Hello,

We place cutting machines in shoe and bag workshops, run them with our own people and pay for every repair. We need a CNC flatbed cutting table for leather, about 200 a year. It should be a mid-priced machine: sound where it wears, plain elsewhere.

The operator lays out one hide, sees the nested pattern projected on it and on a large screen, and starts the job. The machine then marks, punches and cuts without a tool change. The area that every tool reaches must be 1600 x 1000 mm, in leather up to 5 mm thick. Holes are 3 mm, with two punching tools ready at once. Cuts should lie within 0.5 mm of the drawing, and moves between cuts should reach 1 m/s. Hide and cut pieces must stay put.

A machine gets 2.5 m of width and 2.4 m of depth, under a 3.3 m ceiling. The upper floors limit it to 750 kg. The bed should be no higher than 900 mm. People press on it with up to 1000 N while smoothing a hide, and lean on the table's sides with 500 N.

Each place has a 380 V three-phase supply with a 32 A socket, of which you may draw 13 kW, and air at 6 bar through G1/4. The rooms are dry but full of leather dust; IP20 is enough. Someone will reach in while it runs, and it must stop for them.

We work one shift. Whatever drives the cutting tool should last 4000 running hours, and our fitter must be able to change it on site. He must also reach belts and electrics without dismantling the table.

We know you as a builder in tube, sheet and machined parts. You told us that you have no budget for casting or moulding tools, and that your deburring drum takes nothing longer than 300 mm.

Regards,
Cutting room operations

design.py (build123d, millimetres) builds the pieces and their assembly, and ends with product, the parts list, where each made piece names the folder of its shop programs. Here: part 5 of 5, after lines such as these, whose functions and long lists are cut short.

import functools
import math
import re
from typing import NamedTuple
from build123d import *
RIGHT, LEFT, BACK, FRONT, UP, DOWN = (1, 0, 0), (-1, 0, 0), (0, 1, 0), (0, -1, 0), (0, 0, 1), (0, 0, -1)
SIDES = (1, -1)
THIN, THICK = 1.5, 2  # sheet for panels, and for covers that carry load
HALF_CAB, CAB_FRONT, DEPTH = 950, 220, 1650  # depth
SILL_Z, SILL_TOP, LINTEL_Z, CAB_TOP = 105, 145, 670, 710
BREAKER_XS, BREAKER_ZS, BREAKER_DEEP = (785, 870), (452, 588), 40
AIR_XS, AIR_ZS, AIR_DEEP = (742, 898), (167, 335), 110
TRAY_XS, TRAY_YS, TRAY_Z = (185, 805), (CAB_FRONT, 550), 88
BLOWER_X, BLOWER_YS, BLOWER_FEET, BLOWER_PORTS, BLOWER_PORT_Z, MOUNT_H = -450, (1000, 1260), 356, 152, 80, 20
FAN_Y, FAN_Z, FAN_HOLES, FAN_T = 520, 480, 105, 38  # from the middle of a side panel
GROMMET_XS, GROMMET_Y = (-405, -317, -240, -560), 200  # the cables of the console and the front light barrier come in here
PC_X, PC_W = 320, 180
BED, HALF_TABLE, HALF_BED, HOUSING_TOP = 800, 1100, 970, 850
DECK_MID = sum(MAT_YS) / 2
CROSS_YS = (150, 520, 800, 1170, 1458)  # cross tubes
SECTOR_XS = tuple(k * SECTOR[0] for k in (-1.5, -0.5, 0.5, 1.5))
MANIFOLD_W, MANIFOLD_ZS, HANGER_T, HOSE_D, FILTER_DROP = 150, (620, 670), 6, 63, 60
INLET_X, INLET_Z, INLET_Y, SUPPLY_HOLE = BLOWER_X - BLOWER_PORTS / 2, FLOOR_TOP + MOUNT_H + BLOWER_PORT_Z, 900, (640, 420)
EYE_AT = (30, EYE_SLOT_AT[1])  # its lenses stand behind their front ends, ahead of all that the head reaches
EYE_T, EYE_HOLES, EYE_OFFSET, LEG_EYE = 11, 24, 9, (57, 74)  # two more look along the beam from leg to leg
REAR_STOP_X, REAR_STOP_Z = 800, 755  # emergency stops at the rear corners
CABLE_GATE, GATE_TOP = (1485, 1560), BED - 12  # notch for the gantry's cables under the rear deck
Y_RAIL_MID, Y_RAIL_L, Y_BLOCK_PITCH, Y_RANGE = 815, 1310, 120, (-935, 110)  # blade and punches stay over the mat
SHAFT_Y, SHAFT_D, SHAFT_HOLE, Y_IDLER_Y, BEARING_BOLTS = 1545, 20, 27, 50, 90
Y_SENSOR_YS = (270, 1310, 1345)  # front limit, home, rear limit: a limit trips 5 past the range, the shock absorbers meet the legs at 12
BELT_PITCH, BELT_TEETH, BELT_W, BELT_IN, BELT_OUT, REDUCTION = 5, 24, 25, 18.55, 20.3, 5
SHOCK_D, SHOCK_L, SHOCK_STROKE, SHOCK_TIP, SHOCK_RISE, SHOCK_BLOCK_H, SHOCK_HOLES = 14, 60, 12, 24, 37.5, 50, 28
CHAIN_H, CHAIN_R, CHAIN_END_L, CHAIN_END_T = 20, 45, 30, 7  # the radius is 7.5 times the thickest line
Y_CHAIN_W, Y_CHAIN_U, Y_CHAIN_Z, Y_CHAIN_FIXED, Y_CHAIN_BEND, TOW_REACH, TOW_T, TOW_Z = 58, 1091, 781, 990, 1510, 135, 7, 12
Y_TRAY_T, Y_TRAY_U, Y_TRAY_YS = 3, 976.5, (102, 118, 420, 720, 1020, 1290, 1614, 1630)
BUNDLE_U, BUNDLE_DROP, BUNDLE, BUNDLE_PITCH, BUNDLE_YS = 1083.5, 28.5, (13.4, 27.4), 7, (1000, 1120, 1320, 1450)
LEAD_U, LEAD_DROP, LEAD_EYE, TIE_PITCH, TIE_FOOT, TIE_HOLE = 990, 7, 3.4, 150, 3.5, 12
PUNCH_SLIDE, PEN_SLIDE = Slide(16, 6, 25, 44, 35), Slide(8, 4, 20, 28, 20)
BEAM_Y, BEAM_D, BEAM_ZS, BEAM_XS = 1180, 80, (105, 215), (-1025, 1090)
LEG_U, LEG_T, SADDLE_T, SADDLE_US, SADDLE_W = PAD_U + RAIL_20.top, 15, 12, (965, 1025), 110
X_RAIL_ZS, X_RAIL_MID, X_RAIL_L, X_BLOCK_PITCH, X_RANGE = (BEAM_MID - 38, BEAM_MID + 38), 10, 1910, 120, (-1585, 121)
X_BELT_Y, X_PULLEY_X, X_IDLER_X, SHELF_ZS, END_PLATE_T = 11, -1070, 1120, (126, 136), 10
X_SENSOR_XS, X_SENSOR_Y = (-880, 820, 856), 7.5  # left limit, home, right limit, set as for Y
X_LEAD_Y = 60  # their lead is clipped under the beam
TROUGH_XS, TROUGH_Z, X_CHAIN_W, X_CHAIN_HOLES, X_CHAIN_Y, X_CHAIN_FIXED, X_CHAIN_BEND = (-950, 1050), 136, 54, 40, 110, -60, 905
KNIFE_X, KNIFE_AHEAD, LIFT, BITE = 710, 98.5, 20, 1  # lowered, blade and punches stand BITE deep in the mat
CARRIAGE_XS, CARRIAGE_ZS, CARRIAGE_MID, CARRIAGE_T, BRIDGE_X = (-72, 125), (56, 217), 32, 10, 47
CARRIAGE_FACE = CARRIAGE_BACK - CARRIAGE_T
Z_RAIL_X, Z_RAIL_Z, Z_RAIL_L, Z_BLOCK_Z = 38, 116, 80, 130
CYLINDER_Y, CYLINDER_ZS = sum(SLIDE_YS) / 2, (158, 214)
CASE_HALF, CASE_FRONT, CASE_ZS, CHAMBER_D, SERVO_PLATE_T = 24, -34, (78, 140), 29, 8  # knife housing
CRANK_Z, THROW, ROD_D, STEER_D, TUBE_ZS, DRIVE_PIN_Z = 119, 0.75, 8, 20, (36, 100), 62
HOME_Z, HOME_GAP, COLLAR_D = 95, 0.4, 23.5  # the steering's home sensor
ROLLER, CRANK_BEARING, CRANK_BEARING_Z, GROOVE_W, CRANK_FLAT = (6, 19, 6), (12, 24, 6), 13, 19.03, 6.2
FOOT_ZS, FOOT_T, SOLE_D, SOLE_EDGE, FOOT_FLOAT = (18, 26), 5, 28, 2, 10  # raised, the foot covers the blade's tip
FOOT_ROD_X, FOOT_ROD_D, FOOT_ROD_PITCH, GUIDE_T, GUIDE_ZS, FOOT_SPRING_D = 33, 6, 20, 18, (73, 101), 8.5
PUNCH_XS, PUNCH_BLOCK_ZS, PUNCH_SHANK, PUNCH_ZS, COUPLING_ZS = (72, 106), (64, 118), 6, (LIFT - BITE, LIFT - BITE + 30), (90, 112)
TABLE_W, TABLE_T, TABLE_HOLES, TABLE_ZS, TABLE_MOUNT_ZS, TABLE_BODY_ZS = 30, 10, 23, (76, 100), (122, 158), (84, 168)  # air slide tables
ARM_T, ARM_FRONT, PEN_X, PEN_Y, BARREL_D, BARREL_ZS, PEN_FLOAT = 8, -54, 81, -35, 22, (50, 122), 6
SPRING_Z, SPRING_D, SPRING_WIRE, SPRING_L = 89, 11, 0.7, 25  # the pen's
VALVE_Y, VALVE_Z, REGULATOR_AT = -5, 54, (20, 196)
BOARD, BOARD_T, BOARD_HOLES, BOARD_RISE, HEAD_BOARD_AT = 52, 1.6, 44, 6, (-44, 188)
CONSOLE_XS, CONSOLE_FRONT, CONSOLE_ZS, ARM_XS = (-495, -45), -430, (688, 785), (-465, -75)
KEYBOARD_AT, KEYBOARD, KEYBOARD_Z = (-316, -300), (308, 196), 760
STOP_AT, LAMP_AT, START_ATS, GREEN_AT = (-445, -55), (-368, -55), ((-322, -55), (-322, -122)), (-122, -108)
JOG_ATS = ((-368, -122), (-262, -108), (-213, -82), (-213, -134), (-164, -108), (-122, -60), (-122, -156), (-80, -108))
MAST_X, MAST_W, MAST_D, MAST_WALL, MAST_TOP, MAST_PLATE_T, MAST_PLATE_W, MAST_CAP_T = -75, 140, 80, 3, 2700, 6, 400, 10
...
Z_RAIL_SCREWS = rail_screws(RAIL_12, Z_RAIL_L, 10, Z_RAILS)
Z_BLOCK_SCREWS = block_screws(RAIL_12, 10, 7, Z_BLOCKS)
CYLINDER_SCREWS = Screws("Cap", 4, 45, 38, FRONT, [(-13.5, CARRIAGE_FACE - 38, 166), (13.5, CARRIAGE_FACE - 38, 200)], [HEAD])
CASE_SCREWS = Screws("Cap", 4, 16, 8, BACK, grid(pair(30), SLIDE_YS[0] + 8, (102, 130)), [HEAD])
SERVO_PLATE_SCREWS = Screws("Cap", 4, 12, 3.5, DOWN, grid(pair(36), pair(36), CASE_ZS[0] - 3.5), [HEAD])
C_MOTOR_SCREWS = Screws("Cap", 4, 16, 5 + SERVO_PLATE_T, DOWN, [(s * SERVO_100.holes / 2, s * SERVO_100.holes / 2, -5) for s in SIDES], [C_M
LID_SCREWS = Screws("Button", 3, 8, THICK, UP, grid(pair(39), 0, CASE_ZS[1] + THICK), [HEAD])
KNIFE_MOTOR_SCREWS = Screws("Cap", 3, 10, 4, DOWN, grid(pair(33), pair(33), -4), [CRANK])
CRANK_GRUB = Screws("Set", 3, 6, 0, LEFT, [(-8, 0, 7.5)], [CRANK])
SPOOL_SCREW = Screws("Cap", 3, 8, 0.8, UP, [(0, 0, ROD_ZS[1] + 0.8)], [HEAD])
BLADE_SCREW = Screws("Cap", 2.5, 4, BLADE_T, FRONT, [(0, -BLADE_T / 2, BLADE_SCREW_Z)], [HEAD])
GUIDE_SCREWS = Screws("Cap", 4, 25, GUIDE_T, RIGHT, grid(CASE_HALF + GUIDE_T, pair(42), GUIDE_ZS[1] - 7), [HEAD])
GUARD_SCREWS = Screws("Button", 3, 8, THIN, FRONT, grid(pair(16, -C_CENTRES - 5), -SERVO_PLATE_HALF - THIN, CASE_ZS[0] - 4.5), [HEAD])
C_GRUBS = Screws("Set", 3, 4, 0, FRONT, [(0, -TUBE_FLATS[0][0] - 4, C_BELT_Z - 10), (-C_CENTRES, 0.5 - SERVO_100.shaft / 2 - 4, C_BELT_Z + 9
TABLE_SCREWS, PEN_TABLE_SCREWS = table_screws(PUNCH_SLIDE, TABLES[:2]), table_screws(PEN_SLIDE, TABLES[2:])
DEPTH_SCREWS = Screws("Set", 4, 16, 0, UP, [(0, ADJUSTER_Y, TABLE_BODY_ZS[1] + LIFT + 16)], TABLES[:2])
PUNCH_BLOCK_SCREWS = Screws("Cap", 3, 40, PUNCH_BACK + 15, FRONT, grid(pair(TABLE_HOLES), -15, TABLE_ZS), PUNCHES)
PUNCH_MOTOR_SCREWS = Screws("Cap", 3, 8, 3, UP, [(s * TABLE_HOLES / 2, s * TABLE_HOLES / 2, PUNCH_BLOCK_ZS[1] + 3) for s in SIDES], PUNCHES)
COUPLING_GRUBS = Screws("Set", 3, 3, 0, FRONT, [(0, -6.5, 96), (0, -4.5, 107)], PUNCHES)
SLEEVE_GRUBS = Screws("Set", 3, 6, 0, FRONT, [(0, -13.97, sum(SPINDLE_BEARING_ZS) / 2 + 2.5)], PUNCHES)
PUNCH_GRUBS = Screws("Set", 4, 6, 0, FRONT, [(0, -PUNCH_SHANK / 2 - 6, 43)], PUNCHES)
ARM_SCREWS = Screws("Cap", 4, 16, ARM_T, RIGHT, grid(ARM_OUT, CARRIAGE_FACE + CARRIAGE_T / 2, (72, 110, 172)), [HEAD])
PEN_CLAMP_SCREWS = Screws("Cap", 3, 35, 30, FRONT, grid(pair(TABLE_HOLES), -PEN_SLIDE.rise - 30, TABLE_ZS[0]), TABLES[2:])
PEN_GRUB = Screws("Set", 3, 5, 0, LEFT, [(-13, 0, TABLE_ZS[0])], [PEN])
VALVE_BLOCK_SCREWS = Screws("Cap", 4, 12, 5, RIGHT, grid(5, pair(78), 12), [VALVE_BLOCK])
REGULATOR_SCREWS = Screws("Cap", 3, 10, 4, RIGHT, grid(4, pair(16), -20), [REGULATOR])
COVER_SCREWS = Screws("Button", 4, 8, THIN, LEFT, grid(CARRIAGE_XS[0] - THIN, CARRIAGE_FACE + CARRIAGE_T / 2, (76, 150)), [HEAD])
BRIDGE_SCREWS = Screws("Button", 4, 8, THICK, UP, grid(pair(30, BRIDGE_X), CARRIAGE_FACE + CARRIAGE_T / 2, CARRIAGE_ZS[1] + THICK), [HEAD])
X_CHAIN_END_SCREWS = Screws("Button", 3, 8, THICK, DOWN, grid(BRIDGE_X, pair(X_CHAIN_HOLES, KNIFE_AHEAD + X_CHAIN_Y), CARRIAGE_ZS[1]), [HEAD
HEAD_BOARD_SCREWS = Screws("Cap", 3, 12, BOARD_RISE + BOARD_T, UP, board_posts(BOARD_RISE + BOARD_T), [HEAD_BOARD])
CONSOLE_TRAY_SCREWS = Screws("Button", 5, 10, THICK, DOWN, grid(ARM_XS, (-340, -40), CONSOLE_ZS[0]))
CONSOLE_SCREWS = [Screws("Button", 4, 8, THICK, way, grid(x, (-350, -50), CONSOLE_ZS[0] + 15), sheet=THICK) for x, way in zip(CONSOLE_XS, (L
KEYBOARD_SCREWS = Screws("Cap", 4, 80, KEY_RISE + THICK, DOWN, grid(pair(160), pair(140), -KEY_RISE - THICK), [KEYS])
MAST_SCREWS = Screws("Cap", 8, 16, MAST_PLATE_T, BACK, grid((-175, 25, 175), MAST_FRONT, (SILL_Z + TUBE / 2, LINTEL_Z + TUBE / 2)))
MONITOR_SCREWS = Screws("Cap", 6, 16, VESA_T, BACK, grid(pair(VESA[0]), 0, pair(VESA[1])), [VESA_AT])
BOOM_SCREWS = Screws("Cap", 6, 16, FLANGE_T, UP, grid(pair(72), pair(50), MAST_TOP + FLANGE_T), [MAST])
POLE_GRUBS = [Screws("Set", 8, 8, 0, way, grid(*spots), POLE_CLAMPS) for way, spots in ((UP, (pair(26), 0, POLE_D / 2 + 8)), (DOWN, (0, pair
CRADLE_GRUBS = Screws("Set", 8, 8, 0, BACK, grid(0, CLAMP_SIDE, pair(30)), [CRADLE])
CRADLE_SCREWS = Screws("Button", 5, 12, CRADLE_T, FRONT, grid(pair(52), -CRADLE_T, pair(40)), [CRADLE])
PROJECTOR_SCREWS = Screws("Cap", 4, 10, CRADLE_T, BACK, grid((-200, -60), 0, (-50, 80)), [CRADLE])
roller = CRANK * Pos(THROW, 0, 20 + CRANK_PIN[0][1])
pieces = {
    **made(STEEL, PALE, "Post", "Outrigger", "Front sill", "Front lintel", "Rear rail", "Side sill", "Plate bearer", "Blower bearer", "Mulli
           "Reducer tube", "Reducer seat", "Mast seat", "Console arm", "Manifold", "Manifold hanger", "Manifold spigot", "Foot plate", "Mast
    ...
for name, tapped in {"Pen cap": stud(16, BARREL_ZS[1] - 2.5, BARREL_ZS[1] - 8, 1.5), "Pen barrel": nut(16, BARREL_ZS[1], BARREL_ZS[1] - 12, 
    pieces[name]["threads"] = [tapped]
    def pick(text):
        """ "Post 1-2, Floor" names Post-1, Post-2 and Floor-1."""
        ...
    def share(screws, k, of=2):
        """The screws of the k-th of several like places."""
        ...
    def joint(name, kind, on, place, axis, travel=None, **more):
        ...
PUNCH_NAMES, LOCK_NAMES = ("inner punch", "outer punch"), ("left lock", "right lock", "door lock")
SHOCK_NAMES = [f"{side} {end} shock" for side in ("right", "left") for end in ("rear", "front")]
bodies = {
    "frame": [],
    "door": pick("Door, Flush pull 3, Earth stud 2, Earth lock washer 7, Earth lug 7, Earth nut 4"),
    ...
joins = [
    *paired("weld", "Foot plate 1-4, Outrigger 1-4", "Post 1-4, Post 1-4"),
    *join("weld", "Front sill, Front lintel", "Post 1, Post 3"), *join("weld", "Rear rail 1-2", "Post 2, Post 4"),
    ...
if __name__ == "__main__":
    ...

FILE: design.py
    joints = [
        joint("door", "hinge", "frame", PIVOTS[0], DOWN, (0, 110), holds_by=pick("Magnetic catch 3, Door"), after={"door lock": 90}),
        *[joint(name, "hinge", on, place, FRONT, (0, 90), holds_by=pick(f"Lock plug {k + 1}, Flush pull {k + 1}")) for k, (name, on, place) in enumerate(zip(LOCK_NAMES, ("frame", "frame", "door"), LOCKS))],
        *[joint(name, "slide", "frame", place, -place.z_axis.direction, (0, SHOCK_STROKE), holds_by=pick(f"Shock plunger {k + 1}, Shock absorber {k + 1}")) for k, (name, place) in enumerate(zip(SHOCK_NAMES, SHOCKS))],
        joint("beam", "slide", "frame", BEAM, BACK, Y_RANGE),
        joint("y shaft", "hinge", "frame", Y_REDUCER, RIGHT),
        joint("y rotor", "hinge", "frame", Y_MOTOR, UP),
        joint("right idler", "hinge", "frame", STUDS[0], RIGHT),
        joint("left idler", "hinge", "frame", STUDS[1], RIGHT),
        joint("carriage", "slide", "beam", HEAD, RIGHT, X_RANGE),
        joint("x pulley", "hinge", "beam", X_PULLEY, UP),
        joint("x rotor", "hinge", "beam", X_MOTOR, FRONT),
        joint("x idler", "hinge", "beam", STUDS[2], UP),
        joint("knife lift", "slide", "carriage", HEAD * Pos(0, CYLINDER_Y, Z_BLOCK_Z), UP, (-LIFT, 0)),
        joint("foot", "slide", "knife lift", HEAD * Pos(FOOT_ROD_X, 0, GUIDE_ZS[0]), UP, (0, FOOT_FLOAT)),
        joint("steering", "hinge", "knife lift", HEAD * Pos(0, 0, CASE_ZS[0]), UP),
        joint("c rotor", "hinge", "knife lift", C_MOTOR, UP),
        joint("blade", "slide", "steering", HEAD * Pos(0, 0, DRIVE_PIN_Z), UP, (-THROW, THROW)),
        joint("spool", "hinge", "blade", HEAD * Pos(0, 0, CRANK_Z), UP),
        joint("crank", "hinge", "knife lift", CRANK, BACK),
        joint("crank roller", "hinge", "crank", roller * Pos(0, 0, ROLLER[2] / 2), BACK),
        *[joint(f"{name} lift", "slide", "carriage", place * Pos(0, -s.rise, TABLE_ZS[1]), UP, (-LIFT, 0)) for name, place, s in zip((*PUNCH_NAMES, "pen"), TABLES, (PUNCH_SLIDE, PUNCH_SLIDE, PEN_SLIDE))],
        *[joint(name, "hinge", f"{name} lift", place * Pos(0, 0, COUPLING_ZS[0]), UP) for name, place in zip(PUNCH_NAMES, PUNCHES)],
        joint("pen", "slide", "pen lift", PEN * Pos(0, 0, BARREL_ZS[0]), UP, (0, PEN_FLOAT)),
    ]
    PULLEY_TURN = 360 / (BELT_PITCH * BELT_TEETH)  # degrees a millimetre
    couples = [
        {"follows": "y shaft", "drive": "beam", "ratio": PULLEY_TURN, "between": pick("Y pulley, Belt clamp"), "belt": "Y belt-1"},
        {"follows": "y rotor", "drive": "y shaft", "ratio": REDUCTION, "between": pick("Y reducer input, Y reducer output"), "unit": True},
        {"follows": "right idler", "drive": "y shaft", "between": pick("Idler wheel, Y pulley"), "belt": "Y belt-1"},
        {"follows": "left idler", "drive": "y shaft", "between": pick("Idler wheel 2, Y pulley 2"), "belt": "Y belt-2"},
        {"follows": "x pulley", "drive": "carriage", "ratio": PULLEY_TURN, "between": pick("X pulley, Belt clamp 3"), "belt": "X belt-1"},
        {"follows": "x rotor", "drive": "x pulley", "ratio": REDUCTION, "between": pick("X reducer input, X reducer output"), "unit": True},
        {"follows": "x idler", "drive": "x pulley", "between": pick("Idler wheel 3, X pulley"), "belt": "X belt-1"},
        {"follows": "c rotor", "drive": "steering", "between": pick("C pulley, Steering pulley"), "belt": "C belt-1"},
    ]

    def spring(name, lower, upper, place, length):
        return {"copy": name, "from": [lower, list(place.position)], "to": [upper, list((place * Pos(0, 0, length)).position)]}

    def drive(name, by, rated, peak, speed):
        return {"joint": name, "by": pick(by), "rated": rated, "peak": peak, "speed": speed}

    drives = [
        drive("beam", "Y motor, Y rotor", 580, 1700, 1000),
        drive("carriage", "X motor, X rotor", 310, 900, 1000),
        drive("knife lift", "Knife cylinder, Knife cylinder rod", 141, 188, 200),  # bore 20 at 6 bar: lifting, pressing
        drive("steering", "C motor, C rotor", 0.9, 2.7, 6000),
        drive("crank", "Knife motor, Knife rotor", 0.053, 0.15, 108000),
        *[drive(f"{name} lift", f"Air slide {k + 1}, Air slide table {k + 1}", 103, 120, 200) for k, name in enumerate(PUNCH_NAMES)],
        drive("pen lift", "Pen slide, Pen slide table", 22, 30, 200),
        *[drive(name, f"Punch motor {k + 1}, Punch rotor {k + 1}", 0.06, 0.15, 18000) for k, name in enumerate(PUNCH_NAMES)],
    ]

    # ======== Order of assembly ========
    def put(text, way, travel, **more):
        return {"put": pick(text), "from": list(way), "travel": travel, **more}

    def steer(text, *moves):
        return {"put": pick(text), "path": [list(move) for move in moves]}

    def lay(text):
        """Open belts are threaded through; the closed steering belt is looped over the large pulley while the servo is out."""
        return {"put": pick(text), "in_place": "threaded"}

    def fasten(*sets, only=None, beyond=2):
        """A step for each way from which screws of these sets are driven."""
        steps = {}
        for s in sets:
            for name, seat in zip(s.copies, s.seats):
                if only is None or name in only:
                    way = tuple(round(v) for v in seat.z_axis.direction)
                    steps.setdefault((s.name, way), {"put": [], "from": list(way), "travel": s.length + beyond})["put"].append(name)
        return list(steps.values())

    def press_in(*sets, only=None):
        """A step for each way from which clinch nuts of these sets are pressed into their sheet."""
        steps = {}
        for s in sets:
            for name, seat in zip(s.nuts, s.seats):
                if only is None or name in only:
                    way = tuple(-round(v) for v in seat.z_axis.direction)
                    steps.setdefault((s.d, way), {"put": [], "from": list(way), "travel": 5})["put"].append(name)
        return list(steps.values())

    def earth(k, way):
        return [put(f"Earth lock washer {k}", way, 10), put(f"Earth lug {k}", way, 10), *fasten(EARTH_SCREWS[k - 1]), *[put(f"Earth nut {k}", [-v for v in way], 12)] * bool(EARTH_SHEETS[k - 1])]

    def earth_stud(k):
        return [put(f"Earth stud {k}", FRONT, 15), put(f"Earth lock washer {k + 5}", BACK, 15), put(f"Earth lug {k + 5}", BACK, 15), put(f"Earth nut {k + 2}", BACK, 15)]

    def locks(*ks):
        return [step for k in ks for step in (put(f"Lock cam {k}", BACK, 8), *fasten(CAM_SCREWS, only=share(CAM_SCREWS, k - 1, 3)))]

    def group(name, steps, way, travel):
        return [{"group": name, "steps": steps}, {"put": [f"@{name}"], "from": list(way), "travel": travel}]

    def both(right, left, travel):
        return [put(right, RIGHT, travel), put(left, LEFT, travel)]

    def idler(k, way):
        back, ours = [-v for v in way], [DRAW_SCREWS.copies[k - 1], IDLER_END_SCREWS.copies[k - 1]]
        steps = [{"put": pick(f"Idler plate {k}")}, put(f"Idler stud {k}", way, 35), put(f"Stud washer {k}", back, 20), put(f"Stud nut {k}", back, 20), *fasten(DRAW_SCREWS, only=ours),
                 put(f"Idler sleeve {k}, Idler wheel {k}", way, 40), put(f"Idler washer {k}", way, 10), *fasten(IDLER_END_SCREWS, only=ours)]
        return steps

    def shock(k, way, side):
        return group(f"shock {k}", [{"put": pick(f"Shock block {k}")}, put(f"Shock absorber {k}, Shock plunger {k}", way, 60), put(f"Shock nut {k}", way, 40)], side, 60)

    def inner_cover(name, k, way):
        steps = [{"put": pick(name)}, put(f"Barrier stud {2 * k - 1}-{2 * k}", [-v for v in way], 20), put(f"Light barrier {k}", way, 20), put(f"Barrier nut {2 * k - 1}-{2 * k}", way, 8)]
        return group(name.lower(), steps, UP, 160)

    def leg(k, way):
        steps = [{"put": pick(f"Beam leg {k}")}, put(f"Dowel {2 * k - 1}-{2 * k}", UP, 25), put(f"Saddle {k}", UP, 20), put(f"Light barrier {2 * k + 1}-{2 * k + 2}", way, 15)]
        return group(f"leg {k}", steps + fasten(SADDLE_SCREWS, EYE_SCREWS, only=share(SADDLE_SCREWS, k - 1) + share(EYE_SCREWS, k - 1)), DOWN, 20)

    def punch(k):
        """The bearings are pressed on by their inner rings while the spindle stands on the anvil; it then slides into the block with them."""
        spindle = [{"put": pick(f"Punch spindle {k}")}, put(f"Spindle bearing inner {2 * k - 1}, Spindle bearing outer {2 * k - 1}", UP, 40), put(f"Bearing sleeve {k}", UP, 35), put(f"Spindle bearing inner {2 * k}, Spindle bearing outer {2 * k}", UP, 20)]
        steps = [{"put": pick(f"Punch block {k}")}, *group(f"spindle {k}", spindle, DOWN, 45), *fasten(SLEEVE_GRUBS, only=share(SLEEVE_GRUBS, k - 1)),
                 put(f"Punch coupling {k}", UP, 35), put(f"Punch motor {k}, Punch rotor {k}", UP, 20), put(f"Punch {k}", DOWN, 20)]
        return group(f"punch {k}", steps + fasten(PUNCH_MOTOR_SCREWS, COUPLING_GRUBS, PUNCH_GRUBS, only=bodies[PUNCH_NAMES[k - 1]] + bodies[f"{PUNCH_NAMES[k - 1]} lift"]), FRONT, 150)

    frame_steps = [
        {"put": pick("Front sill")}, put("Mullion 1", UP, 50), put("Door header", FRONT, 70), put("Mullion 2", UP, 50), put("Front lintel", UP, 50), *both("Post 1", "Post 3", 50), put("Side sill 1-2", BACK, 50),
        put("Plate bearer, Blower bearer 1-2", UP, 50), put("Post 2, Post 4", BACK, 50), put("Rear rail 1-2", BACK, 70), put("Mast seat 1-2", BACK, 20), put("Foot plate 1-4", DOWN, 20),
        *both("Outrigger 1-2", "Outrigger 3-4", 20), put("Side beam, Left side beam", UP, 50), *both("Rail pad", "Left rail pad", 20),
        put("Front tube, Plate tube, Cross tube 1-2, Reducer tube", UP, 70), put("Reducer seat", BACK, 20),
        *group("manifold", [{"put": pick("Manifold")}, *both("Manifold hanger 1", "Manifold hanger 2", 20), put("Manifold spigot", DOWN, 20)], UP, 260), put("Console arm 1-2", DOWN, 30),
        put("Tube plug 1-2", FRONT, 20), put("Tube plug 3-4", BACK, 20),
        *[step for k in range(1, 5) for step in group(f"foot {k}", [{"put": pick(f"Levelling foot {k}")}, put(f"Foot nut {k}", UP, 65)], DOWN, 50)],
    ]
    cabinet_steps = [
        put("Floor", RIGHT, 1950), *fasten(FLOOR_SCREWS), *earth(3, UP), put("Cable gland", UP, 15), put("Gland nut", DOWN, 15),
        *group("lintel cover", [{"put": pick("Lintel cover")}, put("Grommet 1-4", UP, 8)], UP, 70), *fasten(LINTEL_SCREWS),
        put("Cable tray", DOWN, 30), *fasten(TRAY_SCREWS), put("Zone valve 1-8", UP, 110), *fasten(VALVE_SCREWS), put("Valve gasket 1-8", UP, 30),
        put("Vacuum filter", DOWN, 40), put("Relief valve", LEFT, 25), *group("hose", [{"put": pick("Suction hose")}, put("Hose clip 1", UP, 30), put("Hose clip 2", BACK, 30)], DOWN, 40), put("Rubber mount 1-4", UP, 20),
        *group("blower", [{"put": pick("Blower")}, put("Silencer", FRONT, 45)], BACK, 1100), *fasten(BLOWER_SCREWS),
        put("Magnetic catch 1-3", DOWN, 30), *fasten(CATCH_SCREWS, PANEL_PINS),
        {"group": "front panel", "steps": [{"put": pick("Front panel")}, put("Flush pull 1-2, Lock plug 1-2", FRONT, 70), *earth_stud(1)]},
        {"put": ["@front panel"], "turn": {"at": [0, CAB_FRONT, SILL_TOP], "axis": list(RIGHT), "angle": 10}, "path": [[0, 0, 6], [0, -80, 0]]}, *locks(1, 2),
        put("Door washer", UP, 10), *group("door", [{"put": pick("Door")}, put("Flush pull 3, Lock plug 3", FRONT, 70), *earth_stud(2)], FRONT, 70), put("Door washer 2", UP, 10), put("Pivot screw 1", UP, 15), put("Pivot screw 2", DOWN, 15), *locks(3),
        *group("electrics", [{"put": pick("Electrical plate")}, *press_in(UNIT_SCREWS, DIN_SCREWS, CABINET_BOARD_SCREWS), put("Edge strip 1-2", FRONT, 8),
                             put("Inverter, Servo drive 1-3, Motion controller, Power supply, Tool supply, Mains filter, DIN rail, Board spacer 1-4", FRONT, 20), put("Valve board", FRONT, 20),
                             *fasten(UNIT_SCREWS, DIN_SCREWS, CABINET_BOARD_SCREWS), *earth(1, FRONT)], LEFT, 1200), put("Circuit breakers, Contactor, Safety relay, Terminal row", FRONT, 20),
        put("Panel shim 1-3", BACK, 35), *fasten(PLATE_FOOT_SCREWS, PLATE_TOP_SCREWS), steer("Computer", (0, 0, 34), (800, 0, 0)), *fasten(COMPUTER_SCREWS),
        *group("service panel", [{"put": pick("Service panel")}, put("Breaker recess, Air recess", BACK, 30), *press_in(HATCH_SCREWS, BREAKER_SCREWS, AIR_SCREWS), *earth(2, UP), put("Hatch", FRONT, 10), put("Main breaker", FRONT, 50),
                                 *group("air unit", [{"put": pick("Air unit")}, put("Air gauge", FRONT, 15), put("Air cock", LEFT, 15)], FRONT, 120), *fasten(HATCH_SCREWS, BREAKER_SCREWS, AIR_SCREWS)], FRONT, 130),
        put("Panel shim 4-5", FRONT, 25), *fasten(SERVICE_FOOT_SCREWS), *fasten(SERVICE_TOP_SCREWS, beyond=110),
        *group("deck", [{"put": pick("Deck skin")}, put("Edge bar 1-2", UP, 25), put("Long bar 1-3", UP, 25), put("Short bar 1-6", UP, 25), put("Honeycomb core 1-8", UP, 25),
                        *[put(name, UP, 10) for k in range(1, 5) for name in (f"Sector plate {k}", f"Edge sector plate {k}")], put("Jack screw 1-20", DOWN, 20)], UP, 40),
        *fasten(DECK_SCREWS), *group("apron", [{"put": pick("Apron")}, *both("Joint strap 1", "Joint strap 2", 40), *press_in(STRAP_SCREWS)], FRONT, 130), *fasten(APRON_SCREWS),
    ]
    y_steps = [
        *both("Y rail 1", "Y rail 2", 30), *fasten(Y_RAIL_SCREWS), put("Y runner 1-4", BACK, 360), put("Proximity sensor 1-3", UP, 20), *fasten(Y_SENSOR_SCREWS),
        put("Y reducer, Y reducer output, Y reducer input", UP, 130), *fasten(REDUCER_SCREWS), put("Y motor, Y rotor", DOWN, 45), *fasten(Y_MOTOR_SCREWS, beyond=140), *fasten(Y_INPUT_GRUB, beyond=30),
        *group("cross shaft", [{"put": pick("Cross shaft")}, put("Key 2", UP, 10)], RIGHT, 2150), *both("Flange bearing 1, Flange bearing ring 1", "Flange bearing 2, Flange bearing ring 2", 110), *fasten(BEARING_SCREWS, BEARING_GRUBS, Y_OUTPUT_GRUB),
        *group("right idler", idler(1, RIGHT), RIGHT, 50), *group("left idler", idler(2, LEFT), LEFT, 50), *fasten(Y_IDLER_SCREWS),
        *shock(1, BACK, RIGHT), *shock(2, FRONT, RIGHT), *shock(3, BACK, LEFT), *shock(4, FRONT, LEFT), *fasten(Y_STOP_SCREWS),
        put("Key 1, Key 3", UP, 10), *both("Y pulley 1", "Y pulley 2", 50), *fasten(PULLEY_GRUBS[0]), put("Tray spacer 1-8", UP, 20),
        *group("chain tray", [{"put": pick("Chain tray")}, put("Cable tie 1-4, Cable clip 1-6", DOWN, 20), *fasten(Y_TIE_SCREWS)], UP, 70), *fasten(Y_TRAY_SCREWS),
        put("Deck spacer 1-5", UP, 30), *group("rear deck", [{"put": pick("Rear deck")}, *press_in(*SKIRT_SCREWS), put("Emergency stop 2-3, Mushroom 2-3", BACK, 60), put("Large button nut 5-6", FRONT, 55)], UP, 100), *fasten(REAR_DECK_SCREWS),
        *inner_cover("Inner cover", 1, RIGHT), *inner_cover("Left inner cover", 2, LEFT), *fasten(*INNER_SCREWS, *SKIRT_SCREWS, beyond=135), *fasten(STRAP_SCREWS), put("Gate strip", LEFT, 10),
    ]
    beam_steps = [
        *group("beam", [{"put": pick("Beam")}, put("X rail 1-2", FRONT, 20), *fasten(X_RAIL_SCREWS), put("X runner 1-4", RIGHT, 460), put("Stop block 1-4", FRONT, 40), *fasten(X_STOP_SCREWS), *both("Buffer 3-4", "Buffer 1-2", 15),
                        put("Proximity sensor 4-6, Cable clip 7-12", DOWN, 20), *fasten(X_SENSOR_SCREWS, X_TIE_SCREWS), *group("x idler", idler(3, UP), RIGHT, 100), *fasten(X_IDLER_SCREWS),
                        put("Dowel 5-6", DOWN, 25), *leg(1, LEFT), *leg(2, RIGHT), *fasten(BEAM_SCREWS),
                        put("Tow block", LEFT, 20), put("Sensor flag 1", RIGHT, 10), *fasten(TOW_SCREWS, FLAG_SCREWS[0]), *earth(4, BACK), *group("shelf", [{"put": pick("End plate")}, put("Motor shelf", LEFT, 20), *fasten(SHELF_SCREWS)], LEFT, 20), *fasten(END_PLATE_SCREWS),
                        *group("x drive", [{"put": pick("X reducer, X reducer output, X reducer input")}, put("X motor, X rotor", BACK, 40), *fasten(X_MOTOR_SCREWS, X_INPUT_GRUB, beyond=30)], DOWN, 45), *fasten(X_REDUCER_SCREWS),
                        put("X pulley", UP, 40), *fasten(PULLEY_GRUBS[1]),
                        *group("trough", [{"put": pick("Trough")}, *press_in(HOOD_SCREWS, X_CHAIN_SCREWS)], BACK, 20), *fasten(TROUGH_SCREWS), put("X drag chain", UP, 130), *fasten(X_CHAIN_SCREWS)], UP, 200),
        *fasten(Y_BLOCK_SCREWS), *both("Belt bracket 1", "Belt bracket 2", 70), *fasten(BRACKET_SCREWS), lay("Y belt 1-2"), steer("Belt clamp 1", (0, 0, 4), (60, 0, 0)), steer("Belt clamp 2", (0, 0, 4), (-60, 0, 0)), *fasten(Y_CLAMP_SCREWS),
        put("Y chain end", BACK, 40), *fasten(Y_CHAIN_END_SCREWS), steer("Y drag chain", (0, 40, 0), (-130, 0, 0)), *fasten(Y_CHAIN_SCREWS, beyond=10),
        lay("X belt"), put("Belt clamp 3", LEFT, 60), put("Belt spacer", FRONT, 30), *fasten(X_CLAMP_SCREWS),  # the clamp is laid on the belt's two ends in the open, and slid along with them
        *group("carriage", [{"put": pick("Carriage plate")}, put("Sensor flag 2", BACK, 10), *fasten(FLAG_SCREWS[1])], FRONT, 50), *fasten(X_BLOCK_SCREWS),
    ]
    knife_steps = [
        {"put": pick("Knife housing")}, *[put(f"Steering bearing inner {k}, Steering bearing outer {k}", DOWN, 20) for k in (2, 1)], put("Servo plate", DOWN, 10), *fasten(SERVO_PLATE_SCREWS),
        *group("tube", [{"put": pick("Steering tube")}, put("Rod bush 1", DOWN, 20), put("Rod bush 2", UP, 20)], UP, 110), put("Knife rod", DOWN, 110), put("Drive pin", RIGHT, 25), put("Spool", UP, 40), put("Spool washer", UP, 15), *fasten(SPOOL_SCREW),
        put("Home sensor", FRONT, 30), put("Home sensor nut", FRONT, 10),
        *group("crank", [{"put": pick("Crank")}, put("Crank bearing inner, Crank bearing outer", BACK, 20), put("Crank roller inner, Crank roller outer", BACK, 10), put("Crank sleeve", FRONT, 15), put("Knife motor, Knife rotor", FRONT, 15),
                         *fasten(CRANK_GRUB, beyond=8)], FRONT, 35), *fasten(KNIFE_MOTOR_SCREWS, beyond=55), put("Knife lid", UP, 10), *fasten(LID_SCREWS),
        put("Steering spacer", DOWN, 55), put("Steering pulley", DOWN, 45), *fasten(C_GRUBS, only=C_GRUBS.copies[:1]), lay("C belt"), put("Blade", DOWN, 25), *fasten(BLADE_SCREW),
        put("Foot guide", RIGHT, 20), *fasten(GUIDE_SCREWS), put("Foot spring 1-2", DOWN, 20), put("Presser foot", DOWN, 30), put("Foot rod 1-2", UP, 85),
    ]
    head_steps = [
        {"group": "bridge", "steps": [{"put": pick("Cable bridge")}, put("X chain end", UP, 10), *fasten(X_CHAIN_END_SCREWS)]}, {"put": ["@bridge"], "path": [[-50, 0, 0], [0, 0, 40]]}, *fasten(BRIDGE_SCREWS),
        put("Z rail 1-2", FRONT, 20), *fasten(Z_RAIL_SCREWS), put("Z runner 1-2", UP, 55), *fasten(SPACER_SCREWS), put("Board spacer 5-8", FRONT, 10), put("Valve board 2", FRONT, 10), *fasten(HEAD_BOARD_SCREWS),
        *group("knife unit", [*knife_steps, put("Knife slide", BACK, 10), *fasten(CASE_SCREWS),
                             *group("knife cylinder", [{"put": pick("Knife cylinder, Knife cylinder rod")}, put("Depth lock nut", DOWN, 16)], UP, 15)], FRONT, 40), *fasten(Z_BLOCK_SCREWS, CYLINDER_SCREWS, beyond=60),
        *group("steering servo", [{"put": pick("C motor, C rotor")}, put("C pulley", DOWN, 25), *fasten(C_GRUBS, only=C_GRUBS.copies[1:])], UP, 30),
        put("Servo nut 1-2", LEFT, 20), *fasten(C_MOTOR_SCREWS, beyond=80), put("Belt guard", LEFT, 110), *fasten(GUARD_SCREWS),
        put("Air slide 1-2, Air slide table 1-2", FRONT, 50), *fasten(TABLE_SCREWS, DEPTH_SCREWS), put("Punch depth nut 1-2", UP, 10), *punch(1), *punch(2), *fasten(PUNCH_BLOCK_SCREWS),
        *group("pen unit", [{"put": pick("Pen arm")}, put("Pen slide, Pen slide table", LEFT, 30), *fasten(PEN_TABLE_SCREWS), put("Pen clamp", LEFT, 20), *fasten(PEN_CLAMP_SCREWS), put("Pen barrel", UP, 40), *fasten(PEN_GRUB),
                            put("Pen", UP, 110), put("Pen spring", UP, 40), put("Pen cap", UP, 15), put("Valve base, Valve bank, Regulator, Regulator knob", RIGHT, 20), *fasten(VALVE_BLOCK_SCREWS, REGULATOR_SCREWS)], RIGHT, 80), *fasten(ARM_SCREWS),
        put("Head cover", FRONT, 180), *fasten(COVER_SCREWS),
    ]
    cover_steps = [
        *[step for k, way in ((1, RIGHT), (2, LEFT)) for step in group(f"side {k}", [{"put": pick(f"Side panel {k}")}, put(f"Fan {2 * k - 1}-{2 * k}", [-v for v in way], 10), *fasten(FAN_SCREWS, only=share(FAN_SCREWS, k - 1))], way, 40)], *fasten(SIDE_SCREWS),
        put("Beam hood", UP, 40), *fasten(HOOD_SCREWS), *both("End box", "Motor box", 120), *fasten(MOTOR_BOX_SCREWS, END_BOX_SCREWS),
        *[step for k, way in ((1, RIGHT), (2, LEFT)) for step in group(f"housing {k}", [{"put": pick(f"Outer cover {k}")}, *press_in(OUTRIGGER_SCREWS, only=OUTRIGGER_SCREWS.nuts[2 * k - 2 : 2 * k])], way, 160)], *fasten(OUTER_SCREWS),
        *both("Panel shim 6-7", "Panel shim 8-9", 20), *fasten(OUTRIGGER_SCREWS), put("Mat", FRONT, 1100),
        *group("console tray", [{"put": pick("Console tray")}, *press_in(*CONSOLE_SCREWS), put("Keyboard spacer 1-4", UP, 10), put("Keyboard", UP, 10), *fasten(KEYBOARD_SCREWS)], FRONT, 440), *fasten(CONSOLE_TRAY_SCREWS),
        *group("console top", [{"put": pick("Console top")}, put("Emergency stop, Mushroom, Reset button, Start button 1-2, Origin button, Jog button 1-8", UP, 60), put("Large button nut 1-4, Small button nut 1-9", DOWN, 55)], UP, 110), *fasten(*CONSOLE_SCREWS),
        *group("mast", [{"put": pick("Mast")}, put("Mast plate, Monitor plate", FRONT, 10), put("Mast cap", UP, 15), put("Mast grommet 1-2", FRONT, 12), put("Mast grommet 3", LEFT, 12), *earth(5, FRONT)], BACK, 30), *fasten(MAST_SCREWS),
        put("Monitor, Screen", FRONT, 30), *fasten(MONITOR_SCREWS),
        *group("boom", [{"put": pick("Boom")}, put("Boom flange", DOWN, 15)], UP, 20), *fasten(BOOM_SCREWS), put("Rod clamp 1", FRONT, 450), put("Boom cap", FRONT, 20), put("Cross rod", RIGHT, 280), put("Rod clamp 2", LEFT, 130),
        put("Drop rod", UP, 280), *fasten(*POLE_GRUBS), *group("cradle", [{"put": pick("Cradle block")}, put("Cradle", FRONT, 10), *fasten(CRADLE_SCREWS)], DOWN, 160), *fasten(CRADLE_GRUBS),
        *both("Rod cap 2", "Rod cap 1", 20), put("Rod cap 3", UP, 20), put("Rod cap 4", DOWN, 20), put("Projector, Projector lens", FRONT, 100), *fasten(PROJECTOR_SCREWS), put("Mains plug", BACK, 120),
        put("Rear panel 1-2", BACK, 10), *fasten(REAR_SCREWS),
    ]

    # ======== Cables and air tubes ========
    # 380 V, 25 A: plug, lead of 5 x 4 mm2, main breaker, filter, circuit breakers. From these 20 A go to the inverter and the blower, whose thermal switch
    #   stops it; at 230 V, 16 A go through the contactor to the three servo drives and the tool supply, 10 A to the power supply, and 10 A to computer,
    #   monitor and projector; one breaker is spare. All of it lies behind screwed or key-locked panels.
    # Servo drives 1, 2 and 3 (13, 8 and 3 A peak) run the Y, X and C motors, and read their encoders; the level axes have no holding brake.
    # Earth: each mains and motor cable has a core that ends on the terminal row; from there a wire goes to a stud on each of the electrical plate,
    #   the service panel, the frame, the beam, the mast, the front panel and the door. The console carries only 24 V.
    # 24 V, 10 A, power supply, through fuse terminals: 2 A to motion controller and buttons, 2 A to safety relay, light barriers and six proximity sensors,
    #   3 A to four fans (0.5 A each; the front ones blow in, the rear ones out), 2 A to valve board 1 with the eight zone valves (0.1 A each) and the pressure switch.
    # 24 V, 20 A, tool supply, through fuse terminals: 10 A slow and 2 x 1.5 mm2 to the knife motor (5.2 A, 15 A peak); 4 A and the head cable to valve board 2.
    #   That board gives the knife its run signal; through fuses of its own it feeds the punch motors (1 A each), the four air valves, the reed switches of the
    #   four lifts and the steering's home sensor. The axes travel between cuts only when every reed switch reports its tool raised.
    # Three emergency stops and three light barriers (across the front of the bed, and before and behind the beam) each open the safety relay. At once it stops
    #   the inverter and has the drives brake with their peak force, which halts the gantry in 17 mm; after 0.3 s it drops the contactor: drives and tool supply
    #   go dead, the valves spring back, and the air raises the tools. If the air fails, the pressure switch stops the axes and a check valve keeps the tools up.
    # Air, 6 bar: cock, filter regulator, and from there to the zone valves' pilots, and through both drag chains to head regulator, valve island and cylinders.
    #   A throttle in each of the island's exhausts sets a lift's speed, down and up, to 200 mm/s.
    # Leads that run side by side between two units are drawn as one cable
    def cable(d, finish, *legs):
        """Each leg is a body, a place and corners in that place; a fourth number is a corner's own radius."""
        corners = [(body, (place * Pos(p[:3])).position, p[3] if len(p) > 3 else 3.2 * d) for body, place, points in legs for p in points]
        ways = [(b[1] - a[1]).normalized() for a, b in zip(corners, corners[1:])]
        through = [(*corners[0][:2], ways[0])]
        for (body, point, radius), before, after in zip(corners[1:], ways, [*ways[1:], ways[-1]]):
            reach = radius * math.tan(math.radians(before.get_angle(after)) / 2)
            for spot, way in ((point - before * reach, before), (point + after * reach, after)):
                if (spot - through[-1][1]).length > 0.5:
                    through.append((body, spot, way))
        return {"d": d, "finish": finish, "through": [[body, [round(v, 2) for v in spot], [round(v, 4) for v in way]] for body, spot, way in through]}

    def wire(d, *points, finish="black rubber"):
        return cable(d, finish, ("frame", HERE, points))

    def link(d, a, b, y, z=None, **more):
        """From one terminal on the electrical plate to another: out to y, across at the height z, and in again."""
        return wire(d, a, (a[0], y, a[2]), *([(a[0], y, z), (b[0], y, z)] if z else []), (b[0], y, b[2]), b, **more)

    def loop(d, a, b, z):
        """From one unit to its neighbour, by way of the height z."""
        step = Vector(b[0] - a[0], b[1] - a[1]).normalized() * d
        a, b = tuple(Vector(a) + step), tuple(Vector(b) - step)
        return wire(d, a, (*a[:2], z), (*b[:2], z), b)

    def terminal(place, size, row_, x=0):
        """A point on the upper (1) or lower (-1) terminal block of a unit on the plate."""
        return tuple((place * Pos(x, row_ * size[1] / 4, size[2])).position)

    def pole(place, deep, row_, x=0):
        return tuple((place * Pos(x, row_ * 39, deep - 20)).position)

    inverter, controller, mains_filter = (functools.partial(terminal, place, size) for place, size in ((INVERTER_AT, INVERTER), (CONTROLLER_AT, CONTROLLER), (FILTER_AT, FILTER)))
    servo_drives, supplies = [functools.partial(terminal, place, DRIVE) for place in DRIVE_ATS], [functools.partial(terminal, *supply) for supply in zip(SUPPLY_ATS, (SUPPLY, TOOL_SUPPLY))]
    fuse, contactor, relay, block_row = (functools.partial(pole, place, deep) for place, deep in ((FUSES_AT, 70), (CONTACTOR_AT, 84), (RELAY_AT, 100), (TERMINALS_AT, 50)))
    board = lambda place, x, y: tuple((place * Pos(x, y, BOARD_RISE + BOARD_T)).position)
    RUN_Z, GATE_Z, RISE_Y, LANE_Z = 681, 774, 1400, TROUGH_Z + CHAIN_H / 2  # under the deck, through the gate, and along the trough
    EARTH_GREEN, ORANGE, AIR_BLUE = "#7fae2a rubber", "#d9772b rubber", "#2f6fb5 plastic"
    BREAKER_BACK, PC_BACK, PC_FRONT = CAB_FRONT + BREAKER_DEEP, CROSS_YS[1] + 190, CROSS_YS[1] - 210

    def rearward(start, y, to=RISE_Y):
        """Out of a terminal to y, up, and back through the plate's slot."""
        return [start, (start[0], y, start[2]), (start[0], y, RUN_Z), (start[0], to, RUN_Z)]

    def to_beam(lane, points):
        """On from the rear of the cabinet through the gate, forward through the ties under the chain tray, up into the Y drag chain and round it, and up behind the left leg."""
        offset = (2, 7, 13, 19, 26, 33, 40, 46.5)[lane]
        u, low = pair(BUNDLE_PITCH, BUNDLE_U)[lane % 2], row(-BUNDLE_PITCH, 4, Y_CHAIN_Z - Y_TRAY_T - BUNDLE_DROP)[lane // 2]
        x, gate, rise, z, y = points[-1][0], CABLE_GATE[0] + 10 + 8 * lane, Y_CHAIN_FIXED - 35 - 7 * lane, Y_CHAIN_Z + 4 + offset, 144.5 - offset
        outer, bend = CHAIN_H / 2 - Y_CHAIN_U, Y_CHAIN_BEND + CHAIN_R
        inner = outer + 2 * CHAIN_R
        feed = [(x, RISE_Y, GATE_Z), (x, gate, GATE_Z), (-u, gate, GATE_Z), (-u, BUNDLE_YS[-1] + 20, low), (-u, BUNDLE_YS[0] - 10, low), (BUNDLE_PITCH - u, rise, low),
                (outer, rise, z), (outer, bend, z, CHAIN_R), (inner, bend, z, CHAIN_R)]
        return [("frame", HERE, [*points, *feed]), ("beam", BEAM, [(inner, y + 22, z - BED), (-1018, y, z - BED + 4)])], y

    def to_x_motor(d, lane, start, front, x):
        legs, y = to_beam(lane, rearward(start, front))
        return cable(d, ORANGE, *legs, ("beam", BEAM, [(-1018, y, 175), (x, 161, 175), (x, 161, SHELF_ZS[0])]))

    def to_head(d, finish, lane, points, x, *rest):
        """On through the trough and the X drag chain, and forward over the beam at x from the knife."""
        legs, y = to_beam(lane, points)
        lane_y, bend, high, over = X_CHAIN_Y + 9 * (5.5 - lane), X_CHAIN_BEND + CHAIN_R - KNIFE_X, LANE_Z + 2 * CHAIN_R, CARRIAGE_ZS[1] + 5.5
        back = lane_y + KNIFE_AHEAD
        return cable(d, finish, *legs, ("beam", BEAM, [(-1018, y, LANE_Z), (TROUGH_XS[0] - 10, lane_y, LANE_Z), (X_CHAIN_FIXED - 100, lane_y, LANE_Z)]),
                     ("carriage", HEAD, [(bend, back, LANE_Z, CHAIN_R), (bend, back, high, CHAIN_R), (26, back, high), (2, back, over), (x, back, over)]), *[(body, HEAD, [(p[0], p[1], p[2] or over) for p in ps]) for body, ps in rest])

    def on_head(d, *legs, finish="black rubber"):
        return cable(d, finish, *[(body, HEAD, points) for body, points in legs])

    def from_console(d, starts, y, end):
        """Out of the console's back or the apron, under the front tube, up through a grommet, over the lintel and down at y."""
        x = starts[-1][0]
        return wire(d, *starts, (x, starts[-1][1], 699), (x, GROMMET_Y, 699), (x, GROMMET_Y, 735), (x, y, 735), (x, y, end[2]), (end[0], y, end[2]), end)

    def up_the_mast(d, start, x, y, *rest):
        return wire(d, start, (start[0], 1300 + x, start[2]), (MAST_X + x, 1300 + x, start[2]), (MAST_X + x, y, start[2]), *rest)

    def to_lug(k, start, y, *points, on="frame"):
        """An earth wire from the terminal row, out to y, and into the barrel of the k-th lug."""
        return cable(4, EARTH_GREEN, ("frame", HERE, [start, (start[0], y, start[2]), *points]), (on, EARTHS[k], [(0, -far, 3.6) for far in (55, 18)]))

    button_ends = [(*xy, CONSOLE_ZS[1] - 26) for xy in (JOG_ATS[7], JOG_ATS[5], GREEN_AT, JOG_ATS[6], JOG_ATS[4], JOG_ATS[2], JOG_ATS[3], JOG_ATS[1])] + [(*xy, CONSOLE_ZS[1] - deep) for xy, deep in ((START_ATS[1], 48), (JOG_ATS[0], 26), (LAMP_AT, 48), (START_ATS[0], 48))]
    coils, pilots = ([[(x, DECK_MID + s * y, MANIFOLD_ZS[1] + z) for x in SECTOR_XS] for s in (-1, 1)] for y, z in ((90, 22), (85, 50)))
    beside = lambda p, dx: (p[0] + dx, *p[1:])
    face, gate_y = CARRIAGE_FACE - BOARD_RISE - BOARD_T, CABLE_GATE[0] + 4.5
    sensor_legs, sensor_y = to_beam(1, [*rearward(block_row(1, 45), 410, 1360), (-325, 1360, 740), (-680, 1360, 740), (-680, RISE_Y, 740)])
    earth_legs, earth_y = to_beam(0, [*rearward(block_row(1, -50), 410, 1345), (-420, 1345, 745), (-690, 1345, 745), (-690, RISE_Y, 745)])
    fan_x, sensor_z, sensor_back, eye_u = HALF_CAB - FAN_T, BEAM_ZS[0] - LEAD_DROP, X_SENSOR_Y + 3.5, LEG_U - EYE_T / 2
    y_sensors = [(-LEAD_U, y, Y_CHAIN_Z - Y_TRAY_T - LEAD_DROP) for y in Y_SENSOR_YS]
    behind = lambda p, dy: (p[0], p[1] + dy, p[2])
    air = lambda x: (x, CAB_FRONT + AIR_DEEP, AIR_UNIT.position.Z)
    tray_z = (TRAY_Z + THIN + SILL_Z) / 2
    cables = [
        wire(15, (SUPPLY_HOLE[0], DEPTH - 100, 32), (SUPPLY_HOLE[0], 800, 32), (SUPPLY_HOLE[0], 650, tray_z), (*SUPPLY_HOLE, tray_z, 45), (*SUPPLY_HOLE, 520), (838, SUPPLY_HOLE[1], 520), (838, BREAKER_BACK, 520)),
        wire(10, (817, BREAKER_BACK, 534), (817, 350, 534), (-48, 350, 534), (-48, 350, mains_filter(-1)[2]), mains_filter(-1, 12)),
        link(10, mains_filter(1, -10), fuse(-1, -36), 385, 155),
        link(10, fuse(1, -36), inverter(-1, 4), 290),
        wire(10, *rearward(inverter(1, -25), 295, 800), (-785, 900, 650), (-785, 1130, 650), (BLOWER_X, 1130, 650), (BLOWER_X, 1130, BLOWER.position.Z + 442)),
        link(6, fuse(1), contactor(1), 400, 340),
        *[link(6, contactor(-1, 15 * k - 15), servo_drives[k](-1, -8), 304 - 8 * k, (None, 330, 322)[k]) for k in range(3)],
        link(6, fuse(1, 18), supplies[0](-1), 362, 345), link(6, contactor(-1, 21), supplies[1](-1), 336, 355),
        *[link(5, supplies[k](1), block_row(1, 105 + 10 * k), 328 - 8 * k, 370 + 8 * k) for k in range(2)],
        link(5, fuse(-1, 54), block_row(-1, -115), 400, 180),
        to_lug(0, block_row(-1, 115), 435, (-255, 435, 187)), to_lug(1, block_row(-1, 55), 298, (700, 298, 221), (700, 250, 340.1)), to_lug(2, block_row(-1, 25), 330, (-345, 330, 185), (-345, 262, 185)),
        to_lug(4, block_row(-1, 105), 400, (-265, 400, 175), (135, 400, 175), (135, 1500, 175), (100, 1658.4, 200)), to_lug(5, block_row(1, -95), 270, (-600, 225.1, 330)),
        to_lug(6, block_row(1, 65), 298, (215, 298, 320), (240, 225.1, 320), on="door"),
        cable(3, EARTH_GREEN, *earth_legs, ("beam", BEAM, [(-1018, earth_y, 150)]), ("beam", EARTHS[3], [(0, -far, 3.6) for far in (40, 18)])),
        link(4, block_row(1, 85), controller(-1, -5), 425),
        link(3, block_row(1, -115), relay(1, 11.25), 395), link(3, relay(-1, -18.75), contactor(1, 15), 385), link(3, relay(-1, -3.75), inverter(-1, -25), 318), link(3, relay(-1, 11.25), controller(-1, 20), 378),
        *[link(4, controller(-1, -45 + 8 * k), end, 270 - 6 * k, 440 - 6 * k) for k, end in enumerate([*[drive_(-1, 8) for drive_ in servo_drives[::-1]], inverter(-1, 25)])],
        link(4, controller(1, 45), board(BOARD_AT, -5, 19), 430),
        link(5, controller(-1, 45), (PC_X - 50, PC_FRONT, 300), 285, 440), link(6, block_row(-1, -105), (PC_X - 50, PC_FRONT, 200), 288),
        *[wire(d, *rearward(servo_drives[0](1, x), 300, y), (DRIVE_ATS[0].position.X + x, y, 543), (x, y, 543), (x, SHAFT_Y - 52, 543), finish=ORANGE) for d, x, y in ((8, -8, 1440), (5, 8, 1425))],
        to_x_motor(5, 2, servo_drives[1](1, -8), 300, X_PULLEY_X - 6), to_x_motor(6, 3, servo_drives[1](1, 8), 300, X_PULLEY_X + 6),
        to_head(6, ORANGE, 4, rearward(servo_drives[2](1), 300), -53, ("carriage", [(-53, -26, 0)]), ("knife lift", [(-53, -26, 157)])),
        to_head(6, "black rubber", 5, rearward(block_row(1, 25), 410), -44, ("carriage", [(-44, 10, 0), (-44, 10, 178), (-63, face, 178)])),
        to_head(6, "black rubber", 6, rearward(block_row(1, 35), 410), -34, ("carriage", [(-34, -40, 0)]), ("knife lift", [(0, -75, 0), (0, -75, CRANK_Z + 18)])),
        to_head(6, AIR_BLUE, 7, [air(828), (828, 470, 270), (828, 470, RUN_Z), (828, 1340, RUN_Z), (-150, 1340, RUN_Z), (-150, RISE_Y, RUN_Z)], -24, ("carriage", [(-24, 50, 0), (-24, 20, 238), (146, 20, 238), (146, 20, 208)])),
        *[wire(6, air(x), (x, 470, 270), (x, 470, RUN_Z), (x, row_[0][1], RUN_Z), (x, *row_[0][1:]), beside(row_[-1], 15), finish=AIR_BLUE) for x, row_ in zip((837, 846), pilots)],
        *[wire(6, beside(a, 15), beside(b, -15), finish=AIR_BLUE) for row_ in pilots for a, b in zip(row_, row_[1:])],
        wire(3, air(815), (815, 360, 270), (815, 360, 559), (-97, 360, 559), board(BOARD_AT, 13, -1)),
        cable(5, "black rubber", *sensor_legs, ("beam", BEAM, [(-1018, sensor_y, sensor_z), (X_SENSOR_XS[0] - 2, sensor_y, sensor_z), (X_SENSOR_XS[0] - 2, sensor_back, sensor_z)])),
        *[cable(3, "black rubber", ("beam", BEAM, [(a + 3, sensor_back, sensor_z), (a + 3, X_LEAD_Y, sensor_z), (b - 3, X_LEAD_Y, sensor_z), (b - 3, sensor_back, sensor_z)])) for a, b in zip(X_SENSOR_XS, X_SENSOR_XS[1:])],
        *[cable(3, "black rubber", ("beam", BEAM, [(x, sensor_back, sensor_z), (x, y, sensor_z), (s * 945, y, sensor_z), (s * 965, y, 82), (s * eye_u, y, 82), (s * eye_u, BEAM_D / 2 + e * (LEG_EYE[0] - EYE_OFFSET - 5), 82)]))
          for s, x in zip(SIDES, (X_SENSOR_XS[2] + 6, X_SENSOR_XS[0] - 7)) for e, y in zip(SIDES, pair(-8, BEAM_D / 2))],
        wire(3, *rearward(controller(1, -30), 420, 1350), (-310, 1350, GATE_Z), (-700, 1350, GATE_Z), (-700, gate_y, GATE_Z), (-LEAD_U, gate_y, GATE_Z), behind(y_sensors[2], 50), behind(y_sensors[2], 9)),
        *[wire(3, behind(a, 9), behind(b, -9)) for a, b in zip(y_sensors, y_sensors[1:])],
        *[from_console(3, [(x, EYE_AT[0], EYE_AT[1] - EYE_OFFSET - 5), (x, EYE_AT[0], 766), (GROMMET_XS[3] + 2 * s, EYE_AT[0], 766)], 316 - 4 * s, relay(1, 3.75 * s)) for s, x in zip(SIDES, pair(-2 * (HALF_BED + THICK + EYE_T / 2)))],
        *[wire(4, *rearward(relay(1, 18.75 * s), 310, 1310), (s * REAR_STOP_X, 1330, 692), (s * REAR_STOP_X, 1578, 692), (s * REAR_STOP_X, 1578, REAR_STOP_Z), (s * REAR_STOP_X, DEPTH - 52, REAR_STOP_Z)) for s in SIDES],
        *[wire(4, *rearward(board(BOARD_AT, x - 5, -19), 465, y), (-115 + x, y, z), (SECTOR_XS[1] + 10, y, z), beside(row_[1], 10)) for row_, x, y, z in ((coils[0], -6, 570, 640), (coils[1], 6, 750, 640))],
        *[loop(3, a, b, 600) for row_ in coils for a, b in zip(row_, row_[1:])],
        wire(3, block_row(-1, 95), (-275, 420, 221), (-275, 420, 165), (150, 420, 165), (150, 450, 548), (865, 450, 548), (885, 440, 536), (fan_x, 440, 536)),
        wire(3, block_row(-1, 75), (-295, 410, 221), (-295, 410, 168), (-890, 410, 168), (-890, 1430, 168), (-890, 1430, 424), (-fan_x, 1430, 424)),
        *[wire(3, (s * fan_x, 440, z), (s * 880, 440, z), (s * 880, 1430, z), (s * fan_x, 1430, z)) for s, z in zip(SIDES, (424, 536))],
        from_console(5, [(STOP_AT[0] + 10, STOP_AT[1], 745), (GROMMET_XS[0], STOP_AT[1], 745)], 375, relay(1, -11.25)), from_console(5, [(GROMMET_XS[1], *button_ends[-1][1:])], 395, controller(1)),
        from_console(4, [(GROMMET_XS[2], -220, KEYBOARD_Z)], 294, (PC_X, PC_FRONT, 345)),
        *[loop(2.5, a, b, 716) for a, b in zip(button_ends, button_ends[1:])],
        *[up_the_mast(7, (PC_X + x, PC_BACK, MAST_ENTRY_Z + 8), x, MAST_Y - 12, (MAST_X + x, MAST_Y - 12, MAST_MONITOR_Z), (MAST_X + x, MAST_FRONT - VESA_T - 10, MAST_MONITOR_Z)) for x in pair(16)],
        *[up_the_mast(7, (PC_X + x, PC_BACK, MAST_ENTRY_Z - 8), x, MAST_Y + 8, (MAST_X + x, MAST_Y + 8, MAST_EXIT_Z + x), (DROP_X - 130 + x, MAST_Y + 8, MAST_EXIT_Z + x), (DROP_X - 130 + x, CRADLE_Y - CRADLE_T - 4, MAST_EXIT_Z + x)) for x in pair(16)],
        on_head(2.5, ("carriage", [(-30, face, 176), (-30, 0, 176)]), ("knife lift", [(-20, -60, 176), (0, -60, 176), (0, -60, CRANK_Z + 18)])),
        on_head(2.5, ("carriage", [(-26, face, 181), (-26, -10, 181)]), ("knife lift", [(-28, -52, 181), (-28, -52, HOME_Z), (0, -52, HOME_Z), tuple((HOME_SENSOR * Pos(0, 0, 27)).position)])),
        *[on_head(3, ("carriage", [(-30, face, z), (-30, 0, z)]), (f"{name} lift", [(x, 0, z), (x, 0, 170)])) for name, x, z in zip(PUNCH_NAMES, PUNCH_XS, (196, 202))],
        on_head(4, ("carriage", [(-42, face, 168), (-42, -10, 168), (-42, -10, 214), (100, -10, 214), (165, -29, 214), (165, -29, VALVE_Z + 86)])),
        on_head(3, ("carriage", [(-56, face, 184), (-56, face - 24, 184), (-52, face - 24, 208), (-52, face, 208)])),
        on_head(2.5, ("carriage", [(-24, face, 186), (-24, 10, 186), (12, 10, 186), (12, CARRIAGE_FACE - 38, 186)])),
        *[on_head(2.5, ("carriage", points)) for points in ([(17.5, 32, 190), (62, 32, 190), (62, 32, 168)], [(81, 32, 168), (81, 32, 182), (97, 32, 182), (97, 32, 168)], [(116, 32, 168), (116, 32, 182), (116, -23, 182), (116, -23, 168)])],
        on_head(4, ("carriage", [(ARM_OUT + 26, 20, 196), (191, 20, 196), (191, 20, 64), (ARM_OUT + 44, 20, 64)]), finish=AIR_BLUE),
        *[on_head(4, ("carriage", [(x, 28, 69), (x, 44, 69), (x, 44, z), (to, y, z), (to, y, top)])) for x, z, to, y, top in ((149, 219, PUNCH_XS[1], 47, 168), (156, 224, PUNCH_XS[0], 47, 168), (163, 230, 0, 44, CYLINDER_ZS[1]))],
        *[on_head(4, ("carriage", [(x, 28, 60), (x, 56, 60), (x, 56, z), *rest])) for x, z, *rest in ((149, 219, (PUNCH_XS[1], 56, 219), (PUNCH_XS[1], 56, 168)), (156, 224, (PUNCH_XS[0], 56, 224), (PUNCH_XS[0], 56, 168)),
                                                                                                 (163, 230, (31, 52, 230), (31, 52, 176), (17.5, 52, 176)))],
        *[on_head(4, ("carriage", [(x, -38, 64), (x, -58, 64), (x, -58, z), (115, y, z), (115, y, 168)])) for x, y, z in ((150, PEN_Y - 5, 195), (160, PEN_Y + 5, 203))],
    ]

    show = [
        {"move": {"beam": -420, "carriage": -1000}, "seconds": 1.1},
        {"move": {"pen lift": -LIFT}, "seconds": 0.2},
        {"move": {"beam": -560, "carriage": -1250}, "seconds": 0.5},
        {"move": {"pen lift": 0}, "seconds": 0.2},
        {"move": {"inner punch lift": -LIFT, "inner punch": 1080}, "seconds": 0.3},
        {"move": {"inner punch lift": 0, "outer punch lift": -LIFT, "outer punch": 1080}, "seconds": 0.3},
        {"move": {"outer punch lift": 0, "beam": -800}, "seconds": 0.4},
        {"move": {"knife lift": -LIFT, "crank": 720}, "seconds": 0.2},
        {"move": {"carriage": -350, "crank": 3600}, "seconds": 0.9, "steady": True},
        {"move": {"steering": 90, "crank": 4320}, "seconds": 0.2},
        {"move": {"beam": -250, "crank": 6480}, "seconds": 0.6, "steady": True},
        {"move": {"steering": 180, "crank": 7200}, "seconds": 0.2},
        {"move": {"carriage": -900, "crank": 9360}, "seconds": 0.6, "steady": True},
        {"move": {"knife lift": 0, "crank": 10080}, "seconds": 0.2},
        {"move": {"beam": 0, "carriage": 0, "steering": 0}, "seconds": 1},
    ]
    product = {
        "name": "Flatbed leather cutter with projector",
        "yearly": 200,
        "pieces": pieces,
        "bodies": bodies,
        "joins": joins,
        "joints": joints,
        "couples": couples,
        "loops": [{"between": ["spool", "crank roller"], "type": "slot", "at": list((roller * Pos(0, 0, ROLLER[2] / 2)).position), "axis": list(BACK), "along": list(RIGHT)}],
        "followers": [{"joint": "foot", "between": pick("Presser foot, Mat"), "toward": -1}],
        "stops": [{"joint": "foot", "at": 0, "between": pick("Foot rod, Foot guide")}, {"joint": "foot", "at": FOOT_FLOAT, "between": pick("Presser foot, Steering tube")},
                  *[{"joint": f"{name} lift", "at": -LIFT, "between": [DEPTH_SCREWS.copies[k], f"Air slide-{k + 1}"]} for k, name in enumerate(PUNCH_NAMES)]],
        "springs": [spring("Pen spring-1", "pen", "pen lift", PEN * Pos(0, 0, SPRING_Z), SPRING_L), *[spring(f"Foot spring-{k + 1}", "foot", "knife lift", place, GUIDE_ZS[0] - FOOT_ZS[1]) for k, place in enumerate(FOOT_RODS)]],
        "drives": drives,
        "tools": [{"on": "Blade-1", "at": list((HEAD * Pos(0, 0, LIFT - BITE)).position), "payload_kg": 2}],
        "carries": [{"on": ["Mat-1"], "newtons": 1000}],
        "cables": cables,
        "order": frame_steps + cabinet_steps + y_steps + beam_steps + head_steps + cover_steps,
        "show": show,
        "spec": {"grams": 650000, "size": [2270, 2180, 2975], "volts": 380, "watts": 13000, "ip": 20,
                 "loads": [{"on": "Outer cover-1", "newtons": 500, "way": list(DOWN), "at": [HALF_TABLE - 25, DEPTH / 2, HOUSING_TOP]}]},  # someone leans on a side housing
    }
